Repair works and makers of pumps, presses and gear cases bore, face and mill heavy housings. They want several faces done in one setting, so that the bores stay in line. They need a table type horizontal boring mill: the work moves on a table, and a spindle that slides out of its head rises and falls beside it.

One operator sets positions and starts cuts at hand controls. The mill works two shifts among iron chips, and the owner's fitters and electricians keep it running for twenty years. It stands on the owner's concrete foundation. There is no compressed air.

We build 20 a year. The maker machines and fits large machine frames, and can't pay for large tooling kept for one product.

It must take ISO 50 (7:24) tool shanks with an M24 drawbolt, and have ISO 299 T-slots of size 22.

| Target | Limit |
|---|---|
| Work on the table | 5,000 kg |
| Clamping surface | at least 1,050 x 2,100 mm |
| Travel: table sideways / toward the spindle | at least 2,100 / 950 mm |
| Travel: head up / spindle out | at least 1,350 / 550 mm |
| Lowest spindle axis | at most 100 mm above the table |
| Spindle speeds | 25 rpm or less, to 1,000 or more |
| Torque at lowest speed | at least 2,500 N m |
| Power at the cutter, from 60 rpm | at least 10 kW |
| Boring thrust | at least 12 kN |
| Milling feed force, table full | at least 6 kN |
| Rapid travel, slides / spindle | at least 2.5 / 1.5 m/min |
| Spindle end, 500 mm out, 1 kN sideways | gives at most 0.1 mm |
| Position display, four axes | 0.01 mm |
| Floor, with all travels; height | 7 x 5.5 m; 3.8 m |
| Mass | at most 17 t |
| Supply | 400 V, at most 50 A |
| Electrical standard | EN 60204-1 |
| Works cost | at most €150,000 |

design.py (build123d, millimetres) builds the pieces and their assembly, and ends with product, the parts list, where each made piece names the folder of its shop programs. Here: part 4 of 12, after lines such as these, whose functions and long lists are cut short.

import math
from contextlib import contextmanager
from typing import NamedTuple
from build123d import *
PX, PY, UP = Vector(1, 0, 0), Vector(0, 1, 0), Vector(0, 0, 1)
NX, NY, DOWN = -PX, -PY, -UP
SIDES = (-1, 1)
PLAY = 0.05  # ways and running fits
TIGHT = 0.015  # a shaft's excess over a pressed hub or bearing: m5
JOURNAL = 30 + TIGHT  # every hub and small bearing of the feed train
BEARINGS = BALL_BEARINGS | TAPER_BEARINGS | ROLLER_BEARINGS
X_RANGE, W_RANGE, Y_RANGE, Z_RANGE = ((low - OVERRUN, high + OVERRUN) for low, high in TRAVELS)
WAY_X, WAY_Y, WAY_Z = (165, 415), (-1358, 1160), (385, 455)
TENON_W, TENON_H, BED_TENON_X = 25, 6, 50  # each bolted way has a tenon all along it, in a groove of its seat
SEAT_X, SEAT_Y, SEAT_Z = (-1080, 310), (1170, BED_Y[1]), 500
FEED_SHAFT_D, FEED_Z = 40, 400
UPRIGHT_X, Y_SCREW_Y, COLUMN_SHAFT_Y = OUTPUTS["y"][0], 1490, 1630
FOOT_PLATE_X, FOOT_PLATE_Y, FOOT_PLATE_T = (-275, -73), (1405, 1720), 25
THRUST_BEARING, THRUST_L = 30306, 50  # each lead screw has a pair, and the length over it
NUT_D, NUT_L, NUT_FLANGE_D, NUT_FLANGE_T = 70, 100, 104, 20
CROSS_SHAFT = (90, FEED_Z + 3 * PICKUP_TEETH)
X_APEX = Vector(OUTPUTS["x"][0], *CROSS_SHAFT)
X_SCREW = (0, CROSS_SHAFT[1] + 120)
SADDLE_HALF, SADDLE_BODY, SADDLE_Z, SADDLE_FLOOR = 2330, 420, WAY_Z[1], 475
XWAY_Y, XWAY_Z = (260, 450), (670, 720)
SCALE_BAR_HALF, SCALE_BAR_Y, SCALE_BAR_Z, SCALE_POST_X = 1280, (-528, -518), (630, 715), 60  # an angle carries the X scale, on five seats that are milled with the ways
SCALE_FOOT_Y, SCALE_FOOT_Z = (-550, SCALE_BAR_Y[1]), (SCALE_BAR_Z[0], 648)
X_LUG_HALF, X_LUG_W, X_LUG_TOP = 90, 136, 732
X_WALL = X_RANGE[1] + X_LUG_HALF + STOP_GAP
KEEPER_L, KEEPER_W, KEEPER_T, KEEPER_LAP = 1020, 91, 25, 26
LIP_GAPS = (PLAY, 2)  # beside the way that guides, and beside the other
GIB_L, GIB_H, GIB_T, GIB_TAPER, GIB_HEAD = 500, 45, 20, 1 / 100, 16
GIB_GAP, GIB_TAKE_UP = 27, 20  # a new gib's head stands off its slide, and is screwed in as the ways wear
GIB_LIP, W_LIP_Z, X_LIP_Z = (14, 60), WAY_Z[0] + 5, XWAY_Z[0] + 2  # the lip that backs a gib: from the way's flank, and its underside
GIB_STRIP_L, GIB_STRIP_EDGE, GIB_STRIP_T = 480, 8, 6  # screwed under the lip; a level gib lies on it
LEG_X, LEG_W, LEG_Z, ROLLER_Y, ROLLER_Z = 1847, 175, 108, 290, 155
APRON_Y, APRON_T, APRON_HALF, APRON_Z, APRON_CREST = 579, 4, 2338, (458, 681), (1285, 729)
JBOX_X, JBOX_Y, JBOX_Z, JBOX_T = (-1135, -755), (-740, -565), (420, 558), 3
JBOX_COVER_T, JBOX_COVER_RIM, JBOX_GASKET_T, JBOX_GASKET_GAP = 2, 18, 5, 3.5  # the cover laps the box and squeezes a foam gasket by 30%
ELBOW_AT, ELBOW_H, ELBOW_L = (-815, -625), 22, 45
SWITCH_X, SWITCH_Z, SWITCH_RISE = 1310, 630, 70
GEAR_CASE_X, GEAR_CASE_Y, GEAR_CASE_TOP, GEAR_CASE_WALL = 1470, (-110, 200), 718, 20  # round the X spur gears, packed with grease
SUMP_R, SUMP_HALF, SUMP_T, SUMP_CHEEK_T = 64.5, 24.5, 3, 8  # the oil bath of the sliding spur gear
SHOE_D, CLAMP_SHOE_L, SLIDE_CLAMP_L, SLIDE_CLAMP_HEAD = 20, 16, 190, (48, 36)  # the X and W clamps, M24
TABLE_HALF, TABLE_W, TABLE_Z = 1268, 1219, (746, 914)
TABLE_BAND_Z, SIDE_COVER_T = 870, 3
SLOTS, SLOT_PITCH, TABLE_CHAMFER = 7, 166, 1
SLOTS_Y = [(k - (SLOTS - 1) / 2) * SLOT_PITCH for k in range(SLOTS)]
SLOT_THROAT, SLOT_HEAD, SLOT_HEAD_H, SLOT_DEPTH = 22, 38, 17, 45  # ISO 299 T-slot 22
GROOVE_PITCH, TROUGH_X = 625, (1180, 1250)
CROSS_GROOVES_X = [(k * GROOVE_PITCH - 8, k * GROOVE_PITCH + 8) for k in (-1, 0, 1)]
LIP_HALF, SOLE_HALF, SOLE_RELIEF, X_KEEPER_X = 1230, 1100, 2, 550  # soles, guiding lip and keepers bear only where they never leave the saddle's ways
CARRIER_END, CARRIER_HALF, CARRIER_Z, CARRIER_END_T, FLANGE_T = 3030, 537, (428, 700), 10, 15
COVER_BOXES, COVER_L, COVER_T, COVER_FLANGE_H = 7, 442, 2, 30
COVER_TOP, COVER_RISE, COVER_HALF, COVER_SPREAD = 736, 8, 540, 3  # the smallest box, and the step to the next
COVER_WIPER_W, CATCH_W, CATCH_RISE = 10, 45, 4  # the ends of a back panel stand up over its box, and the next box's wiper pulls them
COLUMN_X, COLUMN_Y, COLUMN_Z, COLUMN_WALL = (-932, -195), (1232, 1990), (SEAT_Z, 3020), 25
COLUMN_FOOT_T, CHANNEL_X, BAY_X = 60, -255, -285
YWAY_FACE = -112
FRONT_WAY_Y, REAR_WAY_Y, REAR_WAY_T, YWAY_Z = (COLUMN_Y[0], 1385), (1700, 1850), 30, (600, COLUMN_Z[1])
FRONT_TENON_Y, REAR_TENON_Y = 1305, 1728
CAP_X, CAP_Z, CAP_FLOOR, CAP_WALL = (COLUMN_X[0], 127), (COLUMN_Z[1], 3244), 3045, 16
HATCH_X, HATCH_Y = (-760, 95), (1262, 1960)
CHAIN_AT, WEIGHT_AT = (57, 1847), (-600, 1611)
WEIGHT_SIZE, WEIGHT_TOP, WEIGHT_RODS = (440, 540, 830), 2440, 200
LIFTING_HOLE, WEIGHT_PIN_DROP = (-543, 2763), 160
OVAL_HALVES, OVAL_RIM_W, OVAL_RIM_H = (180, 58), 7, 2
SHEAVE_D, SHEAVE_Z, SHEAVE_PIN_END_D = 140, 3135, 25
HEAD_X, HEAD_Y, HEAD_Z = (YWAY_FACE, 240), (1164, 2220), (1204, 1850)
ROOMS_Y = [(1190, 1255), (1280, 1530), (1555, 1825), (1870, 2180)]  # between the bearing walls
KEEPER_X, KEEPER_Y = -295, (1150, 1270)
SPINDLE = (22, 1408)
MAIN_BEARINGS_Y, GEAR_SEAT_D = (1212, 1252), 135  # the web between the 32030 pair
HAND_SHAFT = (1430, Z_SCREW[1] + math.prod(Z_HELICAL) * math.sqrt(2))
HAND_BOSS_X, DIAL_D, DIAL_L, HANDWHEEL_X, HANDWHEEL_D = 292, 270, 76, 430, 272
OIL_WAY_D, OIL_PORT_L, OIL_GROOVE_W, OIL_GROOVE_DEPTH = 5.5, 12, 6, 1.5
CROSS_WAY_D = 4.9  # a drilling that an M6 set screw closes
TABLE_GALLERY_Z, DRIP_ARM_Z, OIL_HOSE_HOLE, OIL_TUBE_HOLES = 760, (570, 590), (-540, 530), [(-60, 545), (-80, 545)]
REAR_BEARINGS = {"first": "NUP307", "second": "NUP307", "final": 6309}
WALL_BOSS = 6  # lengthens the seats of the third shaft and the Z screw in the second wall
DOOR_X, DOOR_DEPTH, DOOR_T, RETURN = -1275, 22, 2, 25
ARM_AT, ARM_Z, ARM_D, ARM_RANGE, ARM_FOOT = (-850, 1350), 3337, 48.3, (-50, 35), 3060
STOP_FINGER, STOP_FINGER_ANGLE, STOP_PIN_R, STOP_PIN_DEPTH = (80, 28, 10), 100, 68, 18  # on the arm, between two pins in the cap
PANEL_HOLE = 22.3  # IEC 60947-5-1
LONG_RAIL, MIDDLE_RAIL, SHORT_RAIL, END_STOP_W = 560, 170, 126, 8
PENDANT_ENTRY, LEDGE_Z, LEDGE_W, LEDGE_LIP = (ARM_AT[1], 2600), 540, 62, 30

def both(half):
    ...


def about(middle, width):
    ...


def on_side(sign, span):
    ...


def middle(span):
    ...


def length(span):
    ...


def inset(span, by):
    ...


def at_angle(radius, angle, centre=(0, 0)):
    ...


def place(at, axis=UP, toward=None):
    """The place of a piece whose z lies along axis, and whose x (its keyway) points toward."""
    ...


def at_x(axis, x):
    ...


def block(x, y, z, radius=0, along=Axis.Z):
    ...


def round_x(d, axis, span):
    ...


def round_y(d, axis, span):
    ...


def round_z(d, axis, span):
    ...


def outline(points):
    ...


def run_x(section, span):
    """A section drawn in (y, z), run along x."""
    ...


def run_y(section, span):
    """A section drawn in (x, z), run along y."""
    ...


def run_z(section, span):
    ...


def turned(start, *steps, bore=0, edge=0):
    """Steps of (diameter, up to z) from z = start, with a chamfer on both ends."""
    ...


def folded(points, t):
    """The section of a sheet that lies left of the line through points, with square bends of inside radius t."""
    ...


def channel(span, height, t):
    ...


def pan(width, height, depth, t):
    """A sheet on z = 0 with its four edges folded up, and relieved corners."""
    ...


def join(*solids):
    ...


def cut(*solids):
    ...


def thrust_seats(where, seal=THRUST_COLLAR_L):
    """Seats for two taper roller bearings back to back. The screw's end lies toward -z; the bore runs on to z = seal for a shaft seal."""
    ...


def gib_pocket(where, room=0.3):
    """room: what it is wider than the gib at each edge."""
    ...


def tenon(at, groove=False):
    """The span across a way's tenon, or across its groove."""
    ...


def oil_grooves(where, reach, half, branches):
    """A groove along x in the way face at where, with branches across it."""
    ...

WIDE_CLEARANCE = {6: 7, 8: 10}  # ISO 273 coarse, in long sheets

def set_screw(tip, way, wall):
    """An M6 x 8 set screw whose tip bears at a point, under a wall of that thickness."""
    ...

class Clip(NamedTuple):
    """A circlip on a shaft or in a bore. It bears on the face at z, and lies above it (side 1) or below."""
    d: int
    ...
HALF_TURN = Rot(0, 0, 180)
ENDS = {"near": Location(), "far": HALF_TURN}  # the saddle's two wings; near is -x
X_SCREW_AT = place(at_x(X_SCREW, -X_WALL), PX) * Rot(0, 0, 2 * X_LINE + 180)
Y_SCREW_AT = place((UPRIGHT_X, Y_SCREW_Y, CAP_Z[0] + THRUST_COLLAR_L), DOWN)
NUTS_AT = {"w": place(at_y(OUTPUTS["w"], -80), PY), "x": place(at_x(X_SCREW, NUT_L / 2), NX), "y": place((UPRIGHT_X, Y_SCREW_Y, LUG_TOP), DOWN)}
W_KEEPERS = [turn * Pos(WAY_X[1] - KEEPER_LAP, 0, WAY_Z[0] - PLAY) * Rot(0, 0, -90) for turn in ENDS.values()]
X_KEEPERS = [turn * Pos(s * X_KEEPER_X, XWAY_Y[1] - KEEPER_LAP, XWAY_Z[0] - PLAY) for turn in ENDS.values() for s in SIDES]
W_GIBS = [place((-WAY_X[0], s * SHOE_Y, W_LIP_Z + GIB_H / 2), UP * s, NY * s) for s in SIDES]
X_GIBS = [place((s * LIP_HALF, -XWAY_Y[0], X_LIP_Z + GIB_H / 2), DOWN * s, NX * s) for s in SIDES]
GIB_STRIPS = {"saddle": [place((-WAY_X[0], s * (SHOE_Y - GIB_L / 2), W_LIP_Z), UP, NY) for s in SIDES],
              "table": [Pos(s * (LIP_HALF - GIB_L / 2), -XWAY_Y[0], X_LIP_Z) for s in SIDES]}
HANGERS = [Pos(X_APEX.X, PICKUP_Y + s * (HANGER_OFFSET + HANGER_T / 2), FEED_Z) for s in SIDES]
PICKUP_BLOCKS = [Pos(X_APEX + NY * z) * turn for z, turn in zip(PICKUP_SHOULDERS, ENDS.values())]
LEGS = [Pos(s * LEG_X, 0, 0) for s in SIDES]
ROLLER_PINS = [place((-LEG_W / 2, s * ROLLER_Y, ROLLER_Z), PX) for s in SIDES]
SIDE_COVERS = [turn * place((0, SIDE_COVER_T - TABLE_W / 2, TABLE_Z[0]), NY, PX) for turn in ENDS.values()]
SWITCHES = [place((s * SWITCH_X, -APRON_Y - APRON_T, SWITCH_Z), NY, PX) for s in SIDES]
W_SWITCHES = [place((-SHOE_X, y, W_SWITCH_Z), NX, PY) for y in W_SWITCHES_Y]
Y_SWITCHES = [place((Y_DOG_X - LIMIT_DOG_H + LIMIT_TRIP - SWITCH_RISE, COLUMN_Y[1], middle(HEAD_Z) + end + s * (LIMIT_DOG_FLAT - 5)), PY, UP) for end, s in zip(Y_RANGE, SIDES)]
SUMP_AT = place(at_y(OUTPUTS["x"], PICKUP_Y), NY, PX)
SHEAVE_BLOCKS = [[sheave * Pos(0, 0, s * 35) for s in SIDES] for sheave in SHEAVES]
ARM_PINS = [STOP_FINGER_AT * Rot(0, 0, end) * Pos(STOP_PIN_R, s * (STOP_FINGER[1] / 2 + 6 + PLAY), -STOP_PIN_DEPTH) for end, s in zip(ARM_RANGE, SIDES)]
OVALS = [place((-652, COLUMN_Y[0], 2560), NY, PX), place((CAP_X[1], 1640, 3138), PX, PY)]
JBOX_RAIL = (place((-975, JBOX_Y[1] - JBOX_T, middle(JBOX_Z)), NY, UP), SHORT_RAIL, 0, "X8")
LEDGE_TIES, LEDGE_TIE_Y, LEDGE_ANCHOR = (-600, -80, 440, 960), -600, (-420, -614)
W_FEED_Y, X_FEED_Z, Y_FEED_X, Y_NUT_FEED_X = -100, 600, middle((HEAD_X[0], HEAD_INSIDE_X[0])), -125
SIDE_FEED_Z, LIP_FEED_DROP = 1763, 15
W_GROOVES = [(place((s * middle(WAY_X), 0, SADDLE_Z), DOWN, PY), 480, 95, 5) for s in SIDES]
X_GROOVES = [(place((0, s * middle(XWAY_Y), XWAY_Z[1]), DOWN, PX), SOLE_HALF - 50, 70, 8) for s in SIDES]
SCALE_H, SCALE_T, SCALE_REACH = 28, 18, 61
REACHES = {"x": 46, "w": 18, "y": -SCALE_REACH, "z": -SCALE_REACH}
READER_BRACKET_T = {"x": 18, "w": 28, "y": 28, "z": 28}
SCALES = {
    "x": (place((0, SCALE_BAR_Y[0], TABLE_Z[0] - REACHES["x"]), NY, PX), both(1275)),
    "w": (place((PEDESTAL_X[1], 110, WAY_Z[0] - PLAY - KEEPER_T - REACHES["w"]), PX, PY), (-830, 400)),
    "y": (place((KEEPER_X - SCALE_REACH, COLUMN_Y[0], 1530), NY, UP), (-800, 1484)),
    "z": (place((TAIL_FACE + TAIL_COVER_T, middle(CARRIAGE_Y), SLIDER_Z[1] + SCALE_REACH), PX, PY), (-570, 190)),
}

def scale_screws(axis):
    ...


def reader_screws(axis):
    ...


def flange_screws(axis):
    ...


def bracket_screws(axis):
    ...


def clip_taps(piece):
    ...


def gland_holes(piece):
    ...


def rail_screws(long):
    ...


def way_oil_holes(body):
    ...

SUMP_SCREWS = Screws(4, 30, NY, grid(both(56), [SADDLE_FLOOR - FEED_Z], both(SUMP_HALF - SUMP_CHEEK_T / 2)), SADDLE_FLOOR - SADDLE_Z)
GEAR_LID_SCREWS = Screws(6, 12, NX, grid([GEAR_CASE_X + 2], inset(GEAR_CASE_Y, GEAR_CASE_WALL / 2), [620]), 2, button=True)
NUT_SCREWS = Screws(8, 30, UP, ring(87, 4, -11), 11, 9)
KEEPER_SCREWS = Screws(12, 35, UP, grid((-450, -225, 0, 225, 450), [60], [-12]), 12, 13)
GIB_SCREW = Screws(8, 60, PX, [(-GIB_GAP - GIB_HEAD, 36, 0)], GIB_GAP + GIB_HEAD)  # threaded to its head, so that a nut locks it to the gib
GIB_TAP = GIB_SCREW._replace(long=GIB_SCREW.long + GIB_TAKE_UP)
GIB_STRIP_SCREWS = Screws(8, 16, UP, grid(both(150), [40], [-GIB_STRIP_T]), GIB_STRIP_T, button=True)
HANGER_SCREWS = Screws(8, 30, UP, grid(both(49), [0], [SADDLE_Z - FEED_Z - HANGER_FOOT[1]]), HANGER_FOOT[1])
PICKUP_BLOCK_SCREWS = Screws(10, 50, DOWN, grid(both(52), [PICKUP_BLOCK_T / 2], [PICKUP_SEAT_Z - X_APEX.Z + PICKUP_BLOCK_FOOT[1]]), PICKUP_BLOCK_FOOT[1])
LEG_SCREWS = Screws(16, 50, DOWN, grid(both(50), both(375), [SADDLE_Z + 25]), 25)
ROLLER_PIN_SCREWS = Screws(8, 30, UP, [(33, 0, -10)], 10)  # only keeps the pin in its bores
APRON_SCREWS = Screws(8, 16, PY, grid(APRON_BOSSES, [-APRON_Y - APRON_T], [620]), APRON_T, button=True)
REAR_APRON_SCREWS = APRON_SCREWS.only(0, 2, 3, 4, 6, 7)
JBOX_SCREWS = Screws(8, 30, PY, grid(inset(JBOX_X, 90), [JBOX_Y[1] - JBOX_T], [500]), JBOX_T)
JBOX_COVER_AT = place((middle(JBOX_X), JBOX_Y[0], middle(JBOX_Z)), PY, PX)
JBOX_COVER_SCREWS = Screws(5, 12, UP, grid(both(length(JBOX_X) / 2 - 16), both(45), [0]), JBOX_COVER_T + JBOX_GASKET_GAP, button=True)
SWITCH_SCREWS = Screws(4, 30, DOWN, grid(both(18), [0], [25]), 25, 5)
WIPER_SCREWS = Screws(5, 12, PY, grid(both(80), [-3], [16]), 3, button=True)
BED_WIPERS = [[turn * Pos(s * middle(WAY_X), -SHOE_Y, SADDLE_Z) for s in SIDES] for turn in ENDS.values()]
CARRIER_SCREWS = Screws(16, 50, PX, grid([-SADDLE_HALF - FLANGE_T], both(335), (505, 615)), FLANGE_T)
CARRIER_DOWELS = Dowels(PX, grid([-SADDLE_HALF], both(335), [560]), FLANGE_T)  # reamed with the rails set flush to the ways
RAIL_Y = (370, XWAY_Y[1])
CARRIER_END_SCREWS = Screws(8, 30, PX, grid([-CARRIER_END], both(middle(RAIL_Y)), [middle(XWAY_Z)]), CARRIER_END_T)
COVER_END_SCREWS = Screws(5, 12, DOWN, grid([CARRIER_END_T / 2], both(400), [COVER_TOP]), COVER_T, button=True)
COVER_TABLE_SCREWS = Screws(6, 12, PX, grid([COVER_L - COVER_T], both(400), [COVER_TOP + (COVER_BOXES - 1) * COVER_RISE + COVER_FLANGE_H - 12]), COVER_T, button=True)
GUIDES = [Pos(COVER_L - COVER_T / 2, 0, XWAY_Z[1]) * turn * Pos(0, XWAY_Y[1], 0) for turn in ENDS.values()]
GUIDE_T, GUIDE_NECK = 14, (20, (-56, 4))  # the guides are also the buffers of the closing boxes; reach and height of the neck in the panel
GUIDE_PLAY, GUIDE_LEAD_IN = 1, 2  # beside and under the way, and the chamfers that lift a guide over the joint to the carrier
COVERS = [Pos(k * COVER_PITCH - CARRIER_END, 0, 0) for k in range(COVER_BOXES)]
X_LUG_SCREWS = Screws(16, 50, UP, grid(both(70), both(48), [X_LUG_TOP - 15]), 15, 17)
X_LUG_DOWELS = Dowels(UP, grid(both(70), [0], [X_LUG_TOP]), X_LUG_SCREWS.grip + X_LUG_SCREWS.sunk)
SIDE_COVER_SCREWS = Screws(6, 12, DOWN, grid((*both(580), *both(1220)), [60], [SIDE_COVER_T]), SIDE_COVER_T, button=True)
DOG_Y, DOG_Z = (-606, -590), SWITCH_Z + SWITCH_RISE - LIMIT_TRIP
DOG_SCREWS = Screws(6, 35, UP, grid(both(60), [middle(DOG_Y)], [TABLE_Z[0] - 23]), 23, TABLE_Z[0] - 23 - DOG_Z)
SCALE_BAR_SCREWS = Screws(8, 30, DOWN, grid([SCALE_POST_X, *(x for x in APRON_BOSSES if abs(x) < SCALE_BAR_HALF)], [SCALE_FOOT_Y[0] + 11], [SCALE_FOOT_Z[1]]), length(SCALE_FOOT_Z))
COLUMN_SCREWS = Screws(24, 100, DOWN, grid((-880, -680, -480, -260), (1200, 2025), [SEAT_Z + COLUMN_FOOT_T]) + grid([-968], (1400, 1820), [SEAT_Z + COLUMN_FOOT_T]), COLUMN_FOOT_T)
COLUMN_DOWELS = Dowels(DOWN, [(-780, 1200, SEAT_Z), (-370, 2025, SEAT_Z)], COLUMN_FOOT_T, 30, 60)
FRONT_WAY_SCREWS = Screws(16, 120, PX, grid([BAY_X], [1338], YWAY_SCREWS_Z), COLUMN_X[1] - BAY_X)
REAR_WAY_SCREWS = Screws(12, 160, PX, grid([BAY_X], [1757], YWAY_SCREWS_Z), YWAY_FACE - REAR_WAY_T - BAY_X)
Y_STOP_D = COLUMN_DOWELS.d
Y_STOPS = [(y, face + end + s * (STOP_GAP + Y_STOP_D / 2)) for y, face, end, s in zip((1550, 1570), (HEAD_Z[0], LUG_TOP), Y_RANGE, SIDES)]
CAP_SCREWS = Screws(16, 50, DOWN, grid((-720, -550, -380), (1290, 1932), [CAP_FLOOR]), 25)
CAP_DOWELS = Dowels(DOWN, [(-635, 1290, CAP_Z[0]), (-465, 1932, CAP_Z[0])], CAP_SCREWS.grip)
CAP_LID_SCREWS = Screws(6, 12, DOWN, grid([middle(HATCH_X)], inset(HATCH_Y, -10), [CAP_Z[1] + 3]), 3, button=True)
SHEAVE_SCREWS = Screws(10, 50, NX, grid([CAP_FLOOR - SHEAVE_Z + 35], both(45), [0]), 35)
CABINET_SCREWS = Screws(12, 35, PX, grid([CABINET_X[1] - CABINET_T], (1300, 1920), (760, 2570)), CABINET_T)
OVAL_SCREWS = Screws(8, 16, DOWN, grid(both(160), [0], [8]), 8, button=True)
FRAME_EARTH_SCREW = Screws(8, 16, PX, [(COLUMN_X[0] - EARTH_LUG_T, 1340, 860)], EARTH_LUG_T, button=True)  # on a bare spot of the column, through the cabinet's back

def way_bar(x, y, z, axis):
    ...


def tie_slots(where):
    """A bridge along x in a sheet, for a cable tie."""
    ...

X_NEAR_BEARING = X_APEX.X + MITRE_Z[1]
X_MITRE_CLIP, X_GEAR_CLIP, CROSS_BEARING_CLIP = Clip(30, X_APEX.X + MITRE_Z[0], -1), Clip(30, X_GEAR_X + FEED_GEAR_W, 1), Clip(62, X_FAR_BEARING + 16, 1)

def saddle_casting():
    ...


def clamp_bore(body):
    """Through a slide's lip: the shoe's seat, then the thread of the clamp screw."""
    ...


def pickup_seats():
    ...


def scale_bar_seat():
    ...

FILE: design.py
def make_saddle():
    casting = saddle_casting()
    with BuildPart() as saddle:
        join(casting)
        cut(*(gib_pocket(gib) for gib in W_GIBS), NUTS_AT["w"] * round_z(NUT_D, (0, 0), (0, NUT_L)),
            *thrust_seats(X_SCREW_AT), round_x(72, X_SCREW, (X_WALL, X_WALL + THRUST_L)),
            round_x(62, CROSS_SHAFT, (X_NEAR_BEARING, SADDLE_HALF)), round_x(52, CROSS_SHAFT, (X_APEX.X, X_NEAR_BEARING)),
            place(at_x(CROSS_SHAFT, 0), PX) * CROSS_BEARING_CLIP.groove(), clamp_bore("saddle"),
            *(round_z(24, (s * (X_WALL + THRUST_L / 2), y), (605, 650)) for s in SIDES for y in both(226)))  # for eye bolts
        # way oil
        cut(*way_oil_holes("saddle"), *(round_z(9, (0, s * middle(XWAY_Y)), (X_FEED_Z - 4, XWAY_Z[1])) for s in SIDES),
            *(groove for way in W_GROOVES for groove in oil_grooves(*way)), round_y(18, OIL_HOSE_HOLE, (200, SADDLE_BODY)),
            *(round_y(9, at, on_side(s, (200, SADDLE_BODY))) for at, s in zip(OIL_TUBE_HOLES, SIDES)))
        cut(*KEEPER_SCREWS.at(*W_KEEPERS).taps(), *NUT_SCREWS.at(NUTS_AT["w"]).taps(), *HANGER_SCREWS.at(*HANGERS).taps(),
            *LEG_SCREWS.at(*LEGS).holes(), *JBOX_SCREWS.taps(), *(tap for gib in W_GIBS for tap in GIB_TAP.at(gib).taps()),
            *GIB_STRIP_SCREWS.at(*GIB_STRIPS["saddle"]).taps(), *SUMP_SCREWS.at(SUMP_AT).holes(), *GEAR_LID_SCREWS.taps(), *SWITCH_SCREWS.at(*W_SWITCHES).taps(), *clip_taps("Saddle"),
            *(tap for wipers in BED_WIPERS for tap in WIPER_SCREWS.at(*wipers).taps()),
            *APRON_SCREWS.taps(), *REAR_APRON_SCREWS.at(HALF_TURN).taps(), *(tap for turn in ENDS.values() for tap in CARRIER_SCREWS.at(turn).taps()))
        cut(scale_bar_seat(), *SCALE_BAR_SCREWS.taps(), *pickup_seats(), *PICKUP_BLOCK_SCREWS.at(*PICKUP_BLOCKS).taps(),
            *(hole for turn in ENDS.values() for hole in CARRIER_DOWELS.at(turn).sockets()))
    return saddle.part


def make_gear_case_lid():
    t = GEAR_LID_SCREWS.grip
    with BuildPart() as lid:
        join(run_y(folded([(GEAR_CASE_X + t, SADDLE_FLOOR + 3), (GEAR_CASE_X + t, GEAR_CASE_TOP + t), (X_WALL + THRUST_L - 20, GEAR_CASE_TOP + t)], t), GEAR_CASE_Y))
        cut(*GEAR_LID_SCREWS.holes())
    return lid.part


def sump_outline(radius):
    """A U about the sliding spur gear's axis, up to the saddle."""
    top = SADDLE_Z - FEED_Z
    corners = [(radius, 0), (radius, top), (-radius, top), (-radius, 0)]
    return Face(Wire([*(Edge.make_line(a, b) for a, b in zip(corners, corners[1:])), Edge.make_three_point_arc(corners[-1], (0, -radius), corners[0])]))


def make_sump_wrap():
    with BuildPart() as wrap:
        extrude(sump_outline(SUMP_R + SUMP_T), amount=SUMP_HALF, both=True)
        extrude(sump_outline(SUMP_R), amount=SUMP_HALF, both=True, mode=Mode.SUBTRACT)
    return wrap.part


def make_sump_cheek():
    with BuildPart() as cheek:
        extrude(sump_outline(SUMP_R), amount=SUMP_CHEEK_T / 2, both=True)
        extrude(sump_outline(31), amount=SUMP_CHEEK_T / 2, both=True, mode=Mode.SUBTRACT)
        cut(*SUMP_SCREWS.at(Pos(0, 0, SUMP_HALF - SUMP_CHEEK_T / 2)).taps())
    return cheek.part


SLIDE_CLAMP_THREAD = (10, 80)
SLIDE_HANDLE_AT = place((SLIDE_CLAMP_HEAD[0] / 2, 0, SLIDE_CLAMP_L - SLIDE_CLAMP_HEAD[1] / 2), PX)


def make_slide_clamp_screw():
    """Its dog point lies on z = 0."""
    head_d, head_l = SLIDE_CLAMP_HEAD
    with BuildPart() as screw:
        join(turned(0, (18, SLIDE_CLAMP_THREAD[0]), (24, SLIDE_CLAMP_THREAD[1]), (19.5, SLIDE_CLAMP_THREAD[1] + 8), (25, SLIDE_CLAMP_L - head_l), (head_d, SLIDE_CLAMP_L), edge=1.5))
        cut(SLIDE_HANDLE_AT * round_z(16, (0, 0), (-22, 1)))
    return screw.part


def make_clamp_shoe():
    with BuildPart() as shoe:
        join(turned(0, (SHOE_D - PLAY, CLAMP_SHOE_L), edge=0.5))
    return shoe.part


def make_keeper_plate():
    """Hooks under a way. All are tapped for the bracket of a reading head."""
    with BuildPart() as keeper:
        Box(KEEPER_L, KEEPER_W, KEEPER_T, align=(Align.CENTER, Align.MIN, Align.MAX))
        cut(*KEEPER_SCREWS.holes(), *bracket_screws("w").at(W_KEEPERS[0].inverse()).taps())
    return keeper.part


def make_taper_gib():
    end, neck = -GIB_SCREW.grip, -GIB_GAP
    with BuildPart() as gib:
        with BuildSketch():
            Polygon((end, PLAY), (GIB_L, PLAY), *((x, GIB_T - x * GIB_TAPER) for x in (GIB_L, neck)), (neck, 50), (end, 50), align=None)
        extrude(amount=GIB_H / 2, both=True)
        cut(*GIB_SCREW.holes(), gib_relief())
        cut(*gib_oil_ways())
    return gib.part


def gib_relief():
    """The corner behind the head."""
    return block((-GIB_GAP, 12.6 - GIB_GAP), (GIB_T - 6.5, 50), both(GIB_H), 6.2)


def gib_oil_ways():
    """A pocket that holds oil, and a groove across the face. On the headstock the pocket stays over a feed hole as the gib is taken up."""
    feed, radius = HEAD_Z[1] - SIDE_FEED_Z + LIP_FEED_DROP, OIL_GROOVE_W / 2 - 0.01
    return (block(inset((feed - GIB_TAKE_UP, feed), -OIL_GROOVE_W / 2), (0, GIB_T), about(0, OIL_GROOVE_W), radius, Axis.Y),
            block(about(feed - GIB_TAKE_UP / 2, OIL_GROOVE_W), (0, PLAY + OIL_GROOVE_DEPTH), about(0, GIB_H - 10), radius, Axis.Y))


def make_gib_strip():
    with BuildPart() as strip:
        join(block(about(0, GIB_STRIP_L), (GIB_STRIP_EDGE, GIB_LIP[1]), (-GIB_STRIP_T, 0), 4))
        cut(*GIB_STRIP_SCREWS.holes())
    return strip.part


def make_saddle_leg():
    with BuildPart() as leg:
        join(block(about(0, LEG_W), both(SADDLE_BODY), (LEG_Z, SADDLE_Z), 6))
        cut(*(block(about(0, LEG_W - 32), on_side(s, (8, SADDLE_BODY - 16)), (LEG_Z, SADDLE_Z - 35), 12) for s in SIDES))
        join(*(pin * round_z(86, (0, 0), span) for pin in ROLLER_PINS for span in ((0, LEG_W / 2 - 16), (LEG_W / 2 + 16, LEG_W))))
        cut(*(pin * round_z(45, (0, 0), (0, LEG_W)) for pin in ROLLER_PINS), *ROLLER_PIN_SCREWS.at(*ROLLER_PINS).taps(), *LEG_SCREWS.taps(),
            block(both(30), both(SADDLE_BODY), (LEG_Z, LEG_Z + 6)))  # clears the foundation's rail
    return leg.part


def make_roller_pin():
    with BuildPart() as pin:
        join(turned(-ROLLER_PIN_SCREWS.grip, (86, 0), (45 - TIGHT, LEG_W), edge=1))
        cut(*ROLLER_PIN_SCREWS.holes())
    return pin.part


def apron(screws, *openings):
    with BuildPart() as sheet:
        join(run_x(folded([(-APRON_Y - 24, APRON_Z[0]), (-APRON_Y, APRON_Z[0]), (-APRON_Y, APRON_CREST[1])], APRON_T), both(APRON_HALF)))
        cut(*(block(on_side(s, (APRON_CREST[0], APRON_HALF)), about(-APRON_Y, 60), (APRON_Z[1], APRON_CREST[1])) for s in SIDES),
            block(both(WAY_X[1] + 20), about(-APRON_Y, 60), (400, 510), 15, Axis.Y), *screws.holes(WIDE_CLEARANCE), *openings)
    return sheet.part


def make_front_apron():
    return apron(APRON_SCREWS, block(inset(JBOX_X, -5), about(-APRON_Y, 60), (400, 580), 5, Axis.Y), round_y(26, (-1343, 508), about(-APRON_Y, 20)),
                 *SWITCH_SCREWS.at(*SWITCHES).taps())


def make_rear_apron():
    return apron(REAR_APRON_SCREWS, block(both(APRON_HALF), about(-APRON_Y, 20), (APRON_Z[1], APRON_CREST[1])))  # the table's clamp passes over it


def make_cable_ledge():
    """A gutter in which the table's cable rolls; a switch's cable is tied along its back."""
    face = -APRON_Y - APRON_T
    with BuildPart() as ledge:
        join(run_x(folded([(face, 518), (face, LEDGE_Z), (face - LEDGE_W, LEDGE_Z), (face - LEDGE_W, LEDGE_Z + LEDGE_LIP)], 2), (JBOX_X[1] + 90, 1080)))
        cut(*(slot for x in LEDGE_TIES for slot in tie_slots(Pos(x, LEDGE_TIE_Y, LEDGE_Z))), *tie_slots(Pos(*LEDGE_ANCHOR, LEDGE_Z)))
    return ledge.part


def open_wrap(x, y, t):
    """The plan of a back and two sides with returns; it opens toward -y."""
    return folded([(x[1] - RETURN, y[0]), (x[1], y[0]), (x[1], y[1]), (x[0], y[1]), (x[0], y[0]), (x[0] + RETURN, y[0])], t)


JBOX_DEPTH = (JBOX_Y[0] + JBOX_COVER_SCREWS.grip, JBOX_Y[1])


def make_junction_box():
    with BuildPart() as box:
        join(run_z(open_wrap(JBOX_X, JBOX_DEPTH, JBOX_T), inset(JBOX_Z, JBOX_T)))
        cut(*JBOX_SCREWS.holes(), *JBOX_COVER_SCREWS.at(JBOX_COVER_AT).taps(), *gland_holes("Junction box"), *rail_screws(SHORT_RAIL).at(JBOX_RAIL[0]).taps())
    return box.part


def make_junction_box_floor():
    with BuildPart() as floor:
        join(block(JBOX_X, JBOX_DEPTH, (JBOX_Z[0], JBOX_Z[0] + JBOX_T), 2 * JBOX_T))
        cut(*gland_holes("Junction box floor"), round_z(4, (middle(JBOX_X), JBOX_Y[0] + 40), JBOX_Z))  # with a weep hole
    return floor.part


def make_junction_box_roof():
    with BuildPart() as roof:
        join(block(JBOX_X, JBOX_DEPTH, (JBOX_Z[1] - JBOX_T, JBOX_Z[1]), 2 * JBOX_T))
        cut(round_z(PANEL_HOLE, ELBOW_AT, JBOX_Z))
    return roof.part


def make_junction_box_cover():
    with BuildPart() as cover:
        join(*pan(length(JBOX_X) + 4 * JBOX_COVER_T, length(JBOX_Z) + 4 * JBOX_COVER_T, JBOX_COVER_RIM, JBOX_COVER_T))
        cut(*JBOX_COVER_SCREWS.holes())
    return cover.part


def make_junction_box_gasket():
    """Closed-cell nitrile foam, drawn at its free thickness."""
    with BuildPart() as gasket:
        with BuildSketch(Plane.XY.offset(JBOX_COVER_T)):
            RectangleRounded(length(JBOX_X), length(JBOX_Z), 3)
            RectangleRounded(length(JBOX_X) - 56, length(JBOX_Z) - 24, 5, mode=Mode.SUBTRACT)
            with Locations(*JBOX_COVER_SCREWS.seats):
                Circle(JBOX_COVER_SCREWS.d / 2 + 0.25, mode=Mode.SUBTRACT)
        extrude(amount=JBOX_GASKET_T)
    return gasket.part


def make_scale_bar():
    """The X scale is clocked on its ground face from the front, before the apron goes on."""
    with BuildPart() as bar:
        join(block(both(SCALE_BAR_HALF), SCALE_BAR_Y, SCALE_BAR_Z), block(both(SCALE_BAR_HALF), SCALE_FOOT_Y, SCALE_FOOT_Z))
        cut(*SCALE_BAR_SCREWS.holes(), *scale_screws("x").at(SCALES["x"][0]).taps())
    return bar.part


def make_reader_bracket():
    with BuildPart() as bracket:
        join(block(both(27), (-SCALE_REACH, -15), (SCALE_T, SCALE_T + 28)), block(both(42), (-SCALE_REACH, 12 - SCALE_REACH), (SCALE_T, SCALE_T + 28)))
        cut(*reader_screws("y").holes(), *flange_screws("y").holes())
    return bracket.part


def hanging_bracket(axis):
    """Reaches down past the scale, clear of its screws, to the head below."""
    reach, front = REACHES[axis], SCALE_T + READER_BRACKET_T[axis]
    with BuildPart() as bracket:
        join(block(both(27), (-31, reach), (SCALE_T, front)), block(both(42), (reach - 12, reach), (SCALE_T, front)))
        cut(block(both(42), (-15, reach), (SCALE_T, SCALE_T + 3)), *reader_screws(axis).holes(), *flange_screws(axis).holes())
    return bracket.part


def make_table_reader_bracket():
    return hanging_bracket("x")


def make_saddle_reader_bracket():
    return hanging_bracket("w")


# ---------------------------------------------------------------- table and way covers

def table_casting():
    top, half = TABLE_Z[1], TABLE_W / 2
    with BuildPart() as table:
        join(block(both(TABLE_HALF), both(half), (TABLE_BAND_Z, top)), block(both(TABLE_HALF), both(half - SIDE_COVER_T), (TABLE_Z[0], TABLE_BAND_Z)),
             *(block(both(TABLE_HALF), on_side(s, XWAY_Y), (XWAY_Z[1], TABLE_Z[0])) for s in SIDES),
             *(block(both(LIP_HALF), on_side(s, (XWAY_Y[1], XWAY_Y[1] + KEEPER_W - KEEPER_LAP)), (XWAY_Z[0] - PLAY, TABLE_Z[0])) for s in SIDES),
             block(both(LIP_HALF), [y - XWAY_Y[0] for y in GIB_LIP], (X_LIP_Z, TABLE_Z[0])))
        cut(*(block(both(LIP_HALF), on_side(s, (XWAY_Y[0], XWAY_Y[1] + gap)), (600, XWAY_Z[1])) for s, gap in zip(SIDES, LIP_GAPS)),  # the front way guides
            *(block(inset((290 * k, 290 * (k + 1)), 12), both(half), (TABLE_Z[0] + 22, top - 72), 20, Axis.Y) for k in range(-4, 4)),  # cored rooms, which also take slings
            *(block(on_side(s, TROUGH_X), both(half - 18), (top - 60, top), 12) for s in SIDES))
        join(block(both(X_LUG_HALF), about(0, X_LUG_W), (X_LUG_TOP, TABLE_Z[0] + 30)))
    return table.part


def table_slots():
    """The T-slots, and wider gates in the troughs' rims that let the bolts in."""
    top = TABLE_Z[1]
    return [*(block(both(TROUGH_X[0] + 10), about(y, w), (top - SLOT_DEPTH, top - down)) for y in SLOTS_Y for w, down in ((SLOT_THROAT, 0), (SLOT_HEAD, SLOT_DEPTH - SLOT_HEAD_H))),
            *(block(on_side(s, (TROUGH_X[1] - 10, TABLE_HALF)), about(y, w), (top - 58, top - down)) for s in SIDES for y in SLOTS_Y for w, down in ((30, 0), (56, 24)))]


def cross_grooves():
    return [block(x, both(TABLE_W / 2), (TABLE_Z[1] - 8, TABLE_Z[1])) for x in CROSS_GROOVES_X]


def table_chamfers():
    """The broken edges of the top, its T-slots and grooves, and the four corners, by the axis that they run along."""
    def mouth(span, face):
        return outline([*((u, face - TABLE_CHAMFER) for u in sorted(span)), *((u, face + TABLE_CHAMFER) for u in inset(sorted(span), -2 * TABLE_CHAMFER)[::-1])])

    top, ends, sides = TABLE_Z[1], both(TABLE_HALF), both(TABLE_W / 2)
    past_ends, past_sides = ([on_side(s, (half, half + 10)) for s in SIDES] for _, half in (ends, sides))
    return {"X": [*(run_x(mouth(span, top), ends) for span in past_sides), *(run_x(mouth(about(y, SLOT_THROAT), top), both(TROUGH_X[0] + 10)) for y in SLOTS_Y)],
            "Y": [run_y(mouth(span, top), sides) for span in (*past_ends, *CROSS_GROOVES_X)],
            "Z": [run_z(outline([at_angle(TABLE_CHAMFER, angle, (x, y)) for angle in range(0, 360, 90)]), (TABLE_BAND_Z, top)) for x in ends for y in sides]}


def sole_reliefs():
    """The table's ends pass over the rails of the cover carriers without touching them."""
    across, z = (XWAY_Y[0], XWAY_Y[1] + SOLE_RELIEF), (XWAY_Z[0] - 1, XWAY_Z[1] + SOLE_RELIEF)
    return [block(on_side(end, (SOLE_HALF, TABLE_HALF)), on_side(s, across), z) for end in SIDES for s in SIDES]


X_NIPPLE_AT = place((0, TABLE_W / 2 - 17, TABLE_Z[0]), DOWN)  # behind the rear apron
GALLERY_PLUG = set_screw((0, TABLE_W / 2 - SIDE_COVER_T - 9, TABLE_GALLERY_Z), NY, 9)


def make_table():
    casting = table_casting()
    with BuildPart() as table:
        join(casting)
        cut(*table_slots(), *cross_grooves(), *sole_reliefs(), clamp_bore("table"))
        for chamfers in table_chamfers().values():
            cut(*chamfers)
        # way oil grooves, and the gallery from the grease nipple to the nut
        cut(*(groove for way in X_GROOVES for groove in oil_grooves(*way)), X_NIPPLE_AT * turned(TABLE_Z[0] - TABLE_GALLERY_Z, (4.5, -9), (8, 0)),
            round_y(CROSS_WAY_D, (0, TABLE_GALLERY_Z), (-5, TABLE_W / 2)), *GALLERY_PLUG.taps(), round_z(OIL_WAY_D, (0, 0), (XWAY_Z[1], TABLE_GALLERY_Z)))
        cut(*(gib_pocket(gib) for gib in X_GIBS), *(tap for gib in X_GIBS for tap in GIB_TAP.at(gib).taps()), *GIB_STRIP_SCREWS.at(*GIB_STRIPS["table"]).taps(),
            *KEEPER_SCREWS.at(*X_KEEPERS).taps(), *X_LUG_SCREWS.taps(), *X_LUG_DOWELS.sockets(), *DOG_SCREWS.taps(), *bracket_screws("x").taps(),
            *(tap for cover in SIDE_COVERS for tap in SIDE_COVER_SCREWS.at(cover).taps()), *clip_taps("Table"),
            *(tap for turn in ENDS.values() for tap in COVER_TABLE_SCREWS.at(turn * COVERS[-1]).taps()))
    return table.part


def make_table_side_cover():
    """Closes the table's cored rooms against chips."""
    with BuildPart() as cover:
        Box(2 * TABLE_HALF, TABLE_BAND_Z - TABLE_Z[0] - 0.5, SIDE_COVER_T, align=(Align.CENTER, Align.MIN, Align.MIN))
        cut(*SIDE_COVER_SCREWS.holes(WIDE_CLEARANCE))
    return cover.part


def make_table_nut_bracket():
    with BuildPart() as bracket:
        join(block(about(0, NUT_L), about(0, X_LUG_W), (X_SCREW[1] - 54, X_LUG_TOP)), block(both(X_LUG_HALF), about(0, X_LUG_W), (X_LUG_TOP - X_LUG_DOWELS.thick, X_LUG_TOP)))
        cut(round_x(NUT_D, X_SCREW, both(NUT_L)), round_z(7, (0, 0), (X_SCREW[1], X_LUG_TOP)),
            *NUT_SCREWS.at(NUTS_AT["x"]).taps(), *X_LUG_SCREWS.holes(), *X_LUG_DOWELS.holes())
    return bracket.part


def make_trip_dog():
    flat = SWITCH_X - X_RANGE[1] + 5
    with BuildPart() as dog:
        join(run_y(outline([(-flat, DOG_Z), (flat, DOG_Z), (flat + 25, DOG_Z + 12), (flat + 25, TABLE_Z[0]), (-flat - 25, TABLE_Z[0]), (-flat - 25, DOG_Z + 12)]), DOG_Y))
        cut(*DOG_SCREWS.holes())
    return dog.part


def make_carrier_trough():
    """Lengthens the saddle, so that the closed covers have room beyond the table's travel."""
    with BuildPart() as trough:
        join(run_x(channel(both(CARRIER_HALF), CARRIER_Z, 5), (CARRIER_END_T - CARRIER_END, -SADDLE_HALF)))
    return trough.part


def make_carrier_flange():
    x = (-SADDLE_HALF - FLANGE_T, -SADDLE_HALF)
    with BuildPart() as flange:
        join(block(x, both(CARRIER_HALF - 5), (CARRIER_Z[0] + 5, 640), 8, Axis.X), *(block(x, on_side(s, (RAIL_Y[0], SADDLE_BODY)), (640, XWAY_Z[0])) for s in SIDES))
        cut(block(x, both(270), (490, 600), 30, Axis.X), *CARRIER_SCREWS.holes(), *CARRIER_DOWELS.holes())
    return flange.part


def make_carrier_rail():
    with BuildPart() as rail:
        Box(CARRIER_END - CARRIER_END_T - SADDLE_HALF, length(RAIL_Y), length(XWAY_Z), align=(Align.MIN, Align.CENTER, Align.CENTER))
        cut(round_x(CARRIER_END_SCREWS.d, (0, 0), (0, 25)))
    return rail.part


def make_carrier_end():
    with BuildPart() as end:
        join(block((-CARRIER_END, CARRIER_END_T - CARRIER_END), both(CARRIER_HALF), (CARRIER_Z[0], COVER_TOP - COVER_T), 8, Axis.X))
        cut(*CARRIER_END_SCREWS.holes(), *COVER_END_SCREWS.at(COVERS[0]).taps())
    return end.part


PANEL_EDGE = (XWAY_Y[1] + 10, XWAY_Z[1] + 4)  # the corner of a back panel's arch over the ways


def cover_box(k):
    """Box k of a telescopic cover, from the smallest: a top with two skirts and a back panel folded down. The last has a flange folded up against the table."""
    top, half, t, last = COVER_TOP + k * COVER_RISE, COVER_HALF + k * COVER_SPREAD, COVER_T, k == COVER_BOXES - 1
    skirt, panel_half = 695 - 5 * k if k < 2 else 665, CARRIER_HALF - 12
    back, edge = (COVER_L - t, top + COVER_FLANGE_H) if last else (COVER_L, 655)
    with BuildPart() as box:
        join(run_x(folded([(half, skirt), (half, top), (-half, top), (-half, skirt)], t), (0, COVER_L - 2 * t)),
             run_y(folded([(back, edge), (back, top), (0, top)], t), both(panel_half)))
        if last:
            cut(*COVER_TABLE_SCREWS.holes())
        else:
            catch = (panel_half - CATCH_W, panel_half)
            cut(*(block((COVER_L - 3 * t - CATCH_RISE, COVER_L), on_side(s, inset(catch, -2 * t)), (top - 3 * t, top)) for s in SIDES))
            join(*(block((COVER_L - t, COVER_L), on_side(s, catch), (edge, top + CATCH_RISE)) for s in SIDES))
            cut(block(about(COVER_L, 20), both(PANEL_EDGE[0]), (600, PANEL_EDGE[1])), *(guide * block(both(t), (0, GUIDE_NECK[0]), GUIDE_NECK[1]) for guide in GUIDES))
            cut(*(block(about(COVER_L, 20), on_side(s, (SCALE_BAR_Y[0], SCALE_BAR_Y[1] + 4)), (600, SCALE_BAR_Z[1] + 4)) for s in SIDES))  # passes the scale bar
        if k == 0:
            cut(*COVER_END_SCREWS.holes())
    return box.part


def make_cover_box_1():
    return cover_box(0)


def make_cover_box_2():
    return cover_box(1)


def make_cover_box_3():
    return cover_box(2)


def make_cover_box_4():
    return cover_box(3)


def make_cover_box_5():
    return cover_box(4)


def make_cover_box_6():
    return cover_box(5)


def make_cover_box_7():
    return cover_box(6)


def make_cover_guide():
    """It is pushed into a notch of a back panel, where the way on whose edge it slides shuts it in; the origin is that edge."""
    thick, slot, (reach, (low, high)) = about(0, GUIDE_T), about(0, COVER_T - PLAY), GUIDE_NECK
    jaws = (-length(XWAY_Z) - GUIDE_PLAY, 0)
    mouth = [*((GUIDE_T / 2 - GUIDE_LEAD_IN, z) for z in jaws), *((GUIDE_T / 2, z) for z in inset(jaws, -GUIDE_LEAD_IN)[::-1])]
    with BuildPart() as guide:
        join(block(thick, (-25, 28), inset(GUIDE_NECK[1], -6)))
        cut(block(thick, (-25, GUIDE_PLAY), jaws), block(thick, (GUIDE_PLAY - 5.6, GUIDE_PLAY), inset(jaws, -2.8), 2.7, Axis.X))  # with corner reliefs
        cut(*(run_y(outline([(s * x, z) for x, z in mouth]), (-25, GUIDE_PLAY - 3)) for s in SIDES))
        cut(block(slot, both(30), (high, high + 7)), block(slot, both(30), (low - 7, low)), block(slot, (reach, 30), (low - 7, high + 7)))  # round the neck
    return guide.part


# ---------------------------------------------------------------- column

def column_casting():
    inside_x, inside_y = (COLUMN_X[0] + COLUMN_WALL, -340), inset(COLUMN_Y, COLUMN_WALL)
    storeys = [(560, 1000), (1020, 1490), (1510, 1980), (2000, 2470), (2490, 2975)]  # between ring ribs
    above_foot = (SEAT_Z + COLUMN_FOOT_T, COLUMN_Z[1])
    with BuildPart() as column:
        join(block(COLUMN_X, COLUMN_Y, COLUMN_Z))
        fillet(column.edges().filter_by(Axis.Z).group_by(Axis.X)[0], 8)
        join(block((-1005, YWAY_FACE), (SEAT_Y[0], 2060), (SEAT_Z, above_foot[0]), 15),
             block((COLUMN_X[1], YWAY_FACE - REAR_WAY_T), (REAR_WAY_Y[0], 1815), COLUMN_Z))
        cut(block((CHANNEL_X, 0), (FRONT_WAY_Y[1], REAR_WAY_Y[0]), COLUMN_Z, 8),  # for the screw and the feed shaft
            block((-315, 0), (1100, KEEPER_Y[1] + 5), above_foot, 8), block((-300, 0), (1815, 2100), above_foot, 8),  # the keepers run here
            block((FOOT_PLATE_X[0] - 5, 0), inset(FOOT_PLATE_Y, -5), (SEAT_Z, SEAT_Z + FOOT_PLATE_T + 5)))
        # the counterweight's shaft, and core windows behind the cabinet
        cut(block((-835, inside_x[1]), (1325, 1897), COLUMN_Z, 20), block((-400, BAY_X), (1310, 1785), (storeys[0][0], storeys[-1][1]), 8),
            *(block(inside_x, inside_y, z, 20) for z in storeys),
            *(block(about(COLUMN_X[0], 80), about(middle(COLUMN_Y), 340), about(middle(z) + 50, 240), 60, Axis.X) for z in storeys[:4]),
            block((ARM_AT[0] - 25, -780), about(ARM_AT[1], 50), (storeys[-1][1], COLUMN_Z[1]), 20),  # for the pendant's cable
            round_y(104, LIFTING_HOLE, COLUMN_Y))  # a bar through it lifts the column, or pins the counterweight
    return column.part

def column_grooves():
    seats = ((COLUMN_X[1], FRONT_TENON_Y), (YWAY_FACE - REAR_WAY_T, REAR_TENON_Y))
    return [block((x - TENON_H - 1, x), tenon(y, True), (YWAY_Z[0] - TENON_W, YWAY_Z[1])) for x, y in seats]


def make_column():
    casting = column_casting()
    with BuildPart() as column:
        join(casting)
        cut(*column_grooves())
        cut(*COLUMN_SCREWS.holes(), *FRONT_WAY_SCREWS.holes(), *REAR_WAY_SCREWS.holes(), *CAP_SCREWS.taps(), *CABINET_SCREWS.taps(), *FRAME_EARTH_SCREW.taps(),
            *COLUMN_DOWELS.holes(), *CAP_DOWELS.sockets(), *SWITCH_SCREWS.at(*Y_SWITCHES).taps(), *clip_taps("Column"), round_x(50, PENDANT_ENTRY, about(COLUMN_X[0], 2 * COLUMN_WALL)),
            *(round_x(Y_STOP_D - 2 * TIGHT, stop, (BAY_X, CHANNEL_X)) for stop in Y_STOPS), *OVAL_SCREWS.at(OVALS[0]).taps(), *scale_screws("y").at(SCALES["y"][0]).taps())
    return column.part


def column_way_bar(back, y):
    return way_bar((back, YWAY_FACE), y, YWAY_Z, Axis.Z)


def column_way(back, y, tenon_y, screws):
    bar = column_way_bar(back, y)
    with BuildPart() as way:
        join(bar, block((back - TENON_H, back), tenon(tenon_y), YWAY_Z))
        cut(*screws.taps())
    return way.part


def make_column_front_way():
    return column_way(COLUMN_X[1], FRONT_WAY_Y, FRONT_TENON_Y, FRONT_WAY_SCREWS)


def make_column_rear_way():
    return column_way(YWAY_FACE - REAR_WAY_T, REAR_WAY_Y, REAR_TENON_Y, REAR_WAY_SCREWS)


def make_column_cap():
    with BuildPart() as cap:
        join(block(CAP_X, COLUMN_Y, CAP_Z, 8))
        fillet(cap.edges().group_by(Axis.Z)[-1], 5)
        chamfer(cap.edges().group_by(Axis.Z)[0], 3)
        cut(block(inset(CAP_X, CAP_WALL), inset(COLUMN_Y, CAP_WALL), (CAP_FLOOR, CAP_Z[1] - CAP_WALL), 12), block(HATCH_X, HATCH_Y, (CAP_FLOOR, CAP_Z[1]), 20))
        join(*(block(x, about(ARM_AT[1], wide), (CAP_FLOOR, CAP_Z[1] - 8)) for x, wide in ((about(ARM_AT[0], 84), 84), ((CAP_X[0] + 8, ARM_AT[0]), 20))),  # the pendant arm's socket
             Y_SCREW_AT * round_z(115, (0, 0), (-THRUST_L, -5)), *(pin * round_z(32, (0, 0), both(10)) for pin in ARM_PINS))
        cut(round_z(ARM_D + 0.2, ARM_AT, (ARM_FOOT, CAP_Z[1])), round_z(36, ARM_AT, CAP_Z), *thrust_seats(Y_SCREW_AT),
            Pos(UPRIGHT_X, COLUMN_SHAFT_Y, CAP_Z[0]) * turned(0, (62, 17), (52, 30)), *(pin * round_z(11.98, (0, 0), (0, STOP_PIN_DEPTH)) for pin in ARM_PINS),
            *(round_z(44, at, (CAP_Z[0], CAP_FLOOR)) for at in (CHAIN_AT, WEIGHT_AT)),
            *(round_z(30, (WEIGHT_AT[0], WEIGHT_AT[1] + s * WEIGHT_RODS), (CAP_Z[0], CAP_Z[0] + 18)) for s in SIDES))
        cut(*(round_z(16, (x, y), (CAP_Z[0] + 3, CAP_FLOOR)) for x in (-700, -60) for y in inset(HATCH_Y, 90)),  # for eye bolts
            *CAP_SCREWS.holes(), *CAP_DOWELS.holes(), *CAP_LID_SCREWS.taps(), *OVAL_SCREWS.at(OVALS[1]).taps(),
            *(tap for blocks in SHEAVE_BLOCKS for tap in SHEAVE_SCREWS.at(*blocks).taps()))
    return cap.part


def make_cap_lid():
    with BuildPart() as lid:
        join(block(inset(HATCH_X, -22), inset(HATCH_Y, -22), (CAP_Z[1], CAP_Z[1] + CAP_LID_SCREWS.grip), 10))
        cut(*CAP_LID_SCREWS.holes())
    return lid.part


def make_counterweight():
    with BuildPart() as weight:
        with BuildSketch():
            RectangleRounded(*WEIGHT_SIZE[:2], 30)
        extrude(amount=-WEIGHT_SIZE[2])
        with Locations(*((0, s * WEIGHT_RODS) for s in SIDES)):
            Hole(15.25)
        Hole(12, 56)
        cut(round_y(65, (LIFTING_HOLE[0] - WEIGHT_AT[0], -WEIGHT_PIN_DROP), both(WEIGHT_SIZE[1])))  # meets the column's hole when the headstock is down
    return weight.part


def make_weight_guide_rod():
    with BuildPart() as rod:
        join(turned(-35, (30 + TIGHT, 0), (30 - PLAY, length(COLUMN_Z) + 16), edge=2))  # driven into the bed; it ends 2 short of its socket's floor in the cap
    return rod.part


SHEAVE_SEAT_D = 62 - TIGHT  # M6, as the outer rings turn under the load


def make_chain_sheave():
    with BuildPart() as sheave:
        join(turned(-20, (SHEAVE_D + 15, -14), (SHEAVE_D - 22, 14), (SHEAVE_D + 15, 20), edge=1))
        cut(turned(-20, (SHEAVE_SEAT_D, -4), (52, 4), (SHEAVE_SEAT_D, 20)))
    return sheave.part


def make_sheave_pin():
    """Pressed into both its blocks, which shut it in by its shoulders."""
    with BuildPart() as pin:
        join(turned(-48, (SHEAVE_PIN_END_D + TIGHT, -23), (JOURNAL, 23), (SHEAVE_PIN_END_D + TIGHT, 48), edge=1))
    return pin.part


def make_sheave_block():
    foot = CAP_FLOOR - SHEAVE_Z
    with BuildPart() as support:
        join(block((foot, 0), both(28), both(12)), block((foot, foot + SHEAVE_SCREWS.grip), both(60), both(12)))
        fillet(support.edges().filter_by(Axis.Z).group_by(Axis.X)[1].sort_by(Axis.Y)[1:3], 8.5)
        Cylinder(28, 24)
        Hole(SHEAVE_PIN_END_D / 2)
        cut(*SHEAVE_SCREWS.holes())
    return support.part


def make_oval_plate():
    with BuildPart() as plate:
        with BuildSketch():
            Ellipse(*OVAL_HALVES)
        extrude(amount=OVAL_SCREWS.grip + OVAL_RIM_H)
        with BuildSketch(Plane.XY.offset(OVAL_SCREWS.grip)):
            Ellipse(*(half - OVAL_RIM_W for half in OVAL_HALVES))
        extrude(amount=OVAL_RIM_H, mode=Mode.SUBTRACT)
        cut(*OVAL_SCREWS.holes())
    return plate.part


# ---------------------------------------------------------------- headstock

MAIN_NUT_Y = MAIN_BEARINGS_Y[1] + 48
RAIL_SEAT_D, DIMPLE_R, HAND_RECESS_D, LUG_CORE_D = 15.98, 3.9, DIAL_D - 24, 56
SHAFT_ROOMS = {"first": ROOMS_Y[1:], "second": ROOMS_Y[1:3], "final": [(ROOMS_Y[2][0] + WALL_BOSS, ROOMS_Y[2][1]), ROOMS_Y[3]]}
SHAFT_END_CLIPS = {name: Clip(BEARINGS[size][1], SHAFT_ROOMS[name][-1][1] + BEARINGS[size][2], 1) for name, size in REAR_BEARINGS.items()}
HAND_COVER_AT = place(at_x(HAND_SHAFT, HAND_BOSS_X), NX)
ATTACHMENT_HOLES = [at_angle(190, 45 + 90 * k, SPINDLE) for k in range(4)]
NOSE_DRAIN = (SPINDLE[0], SPINDLE[1] - 140)
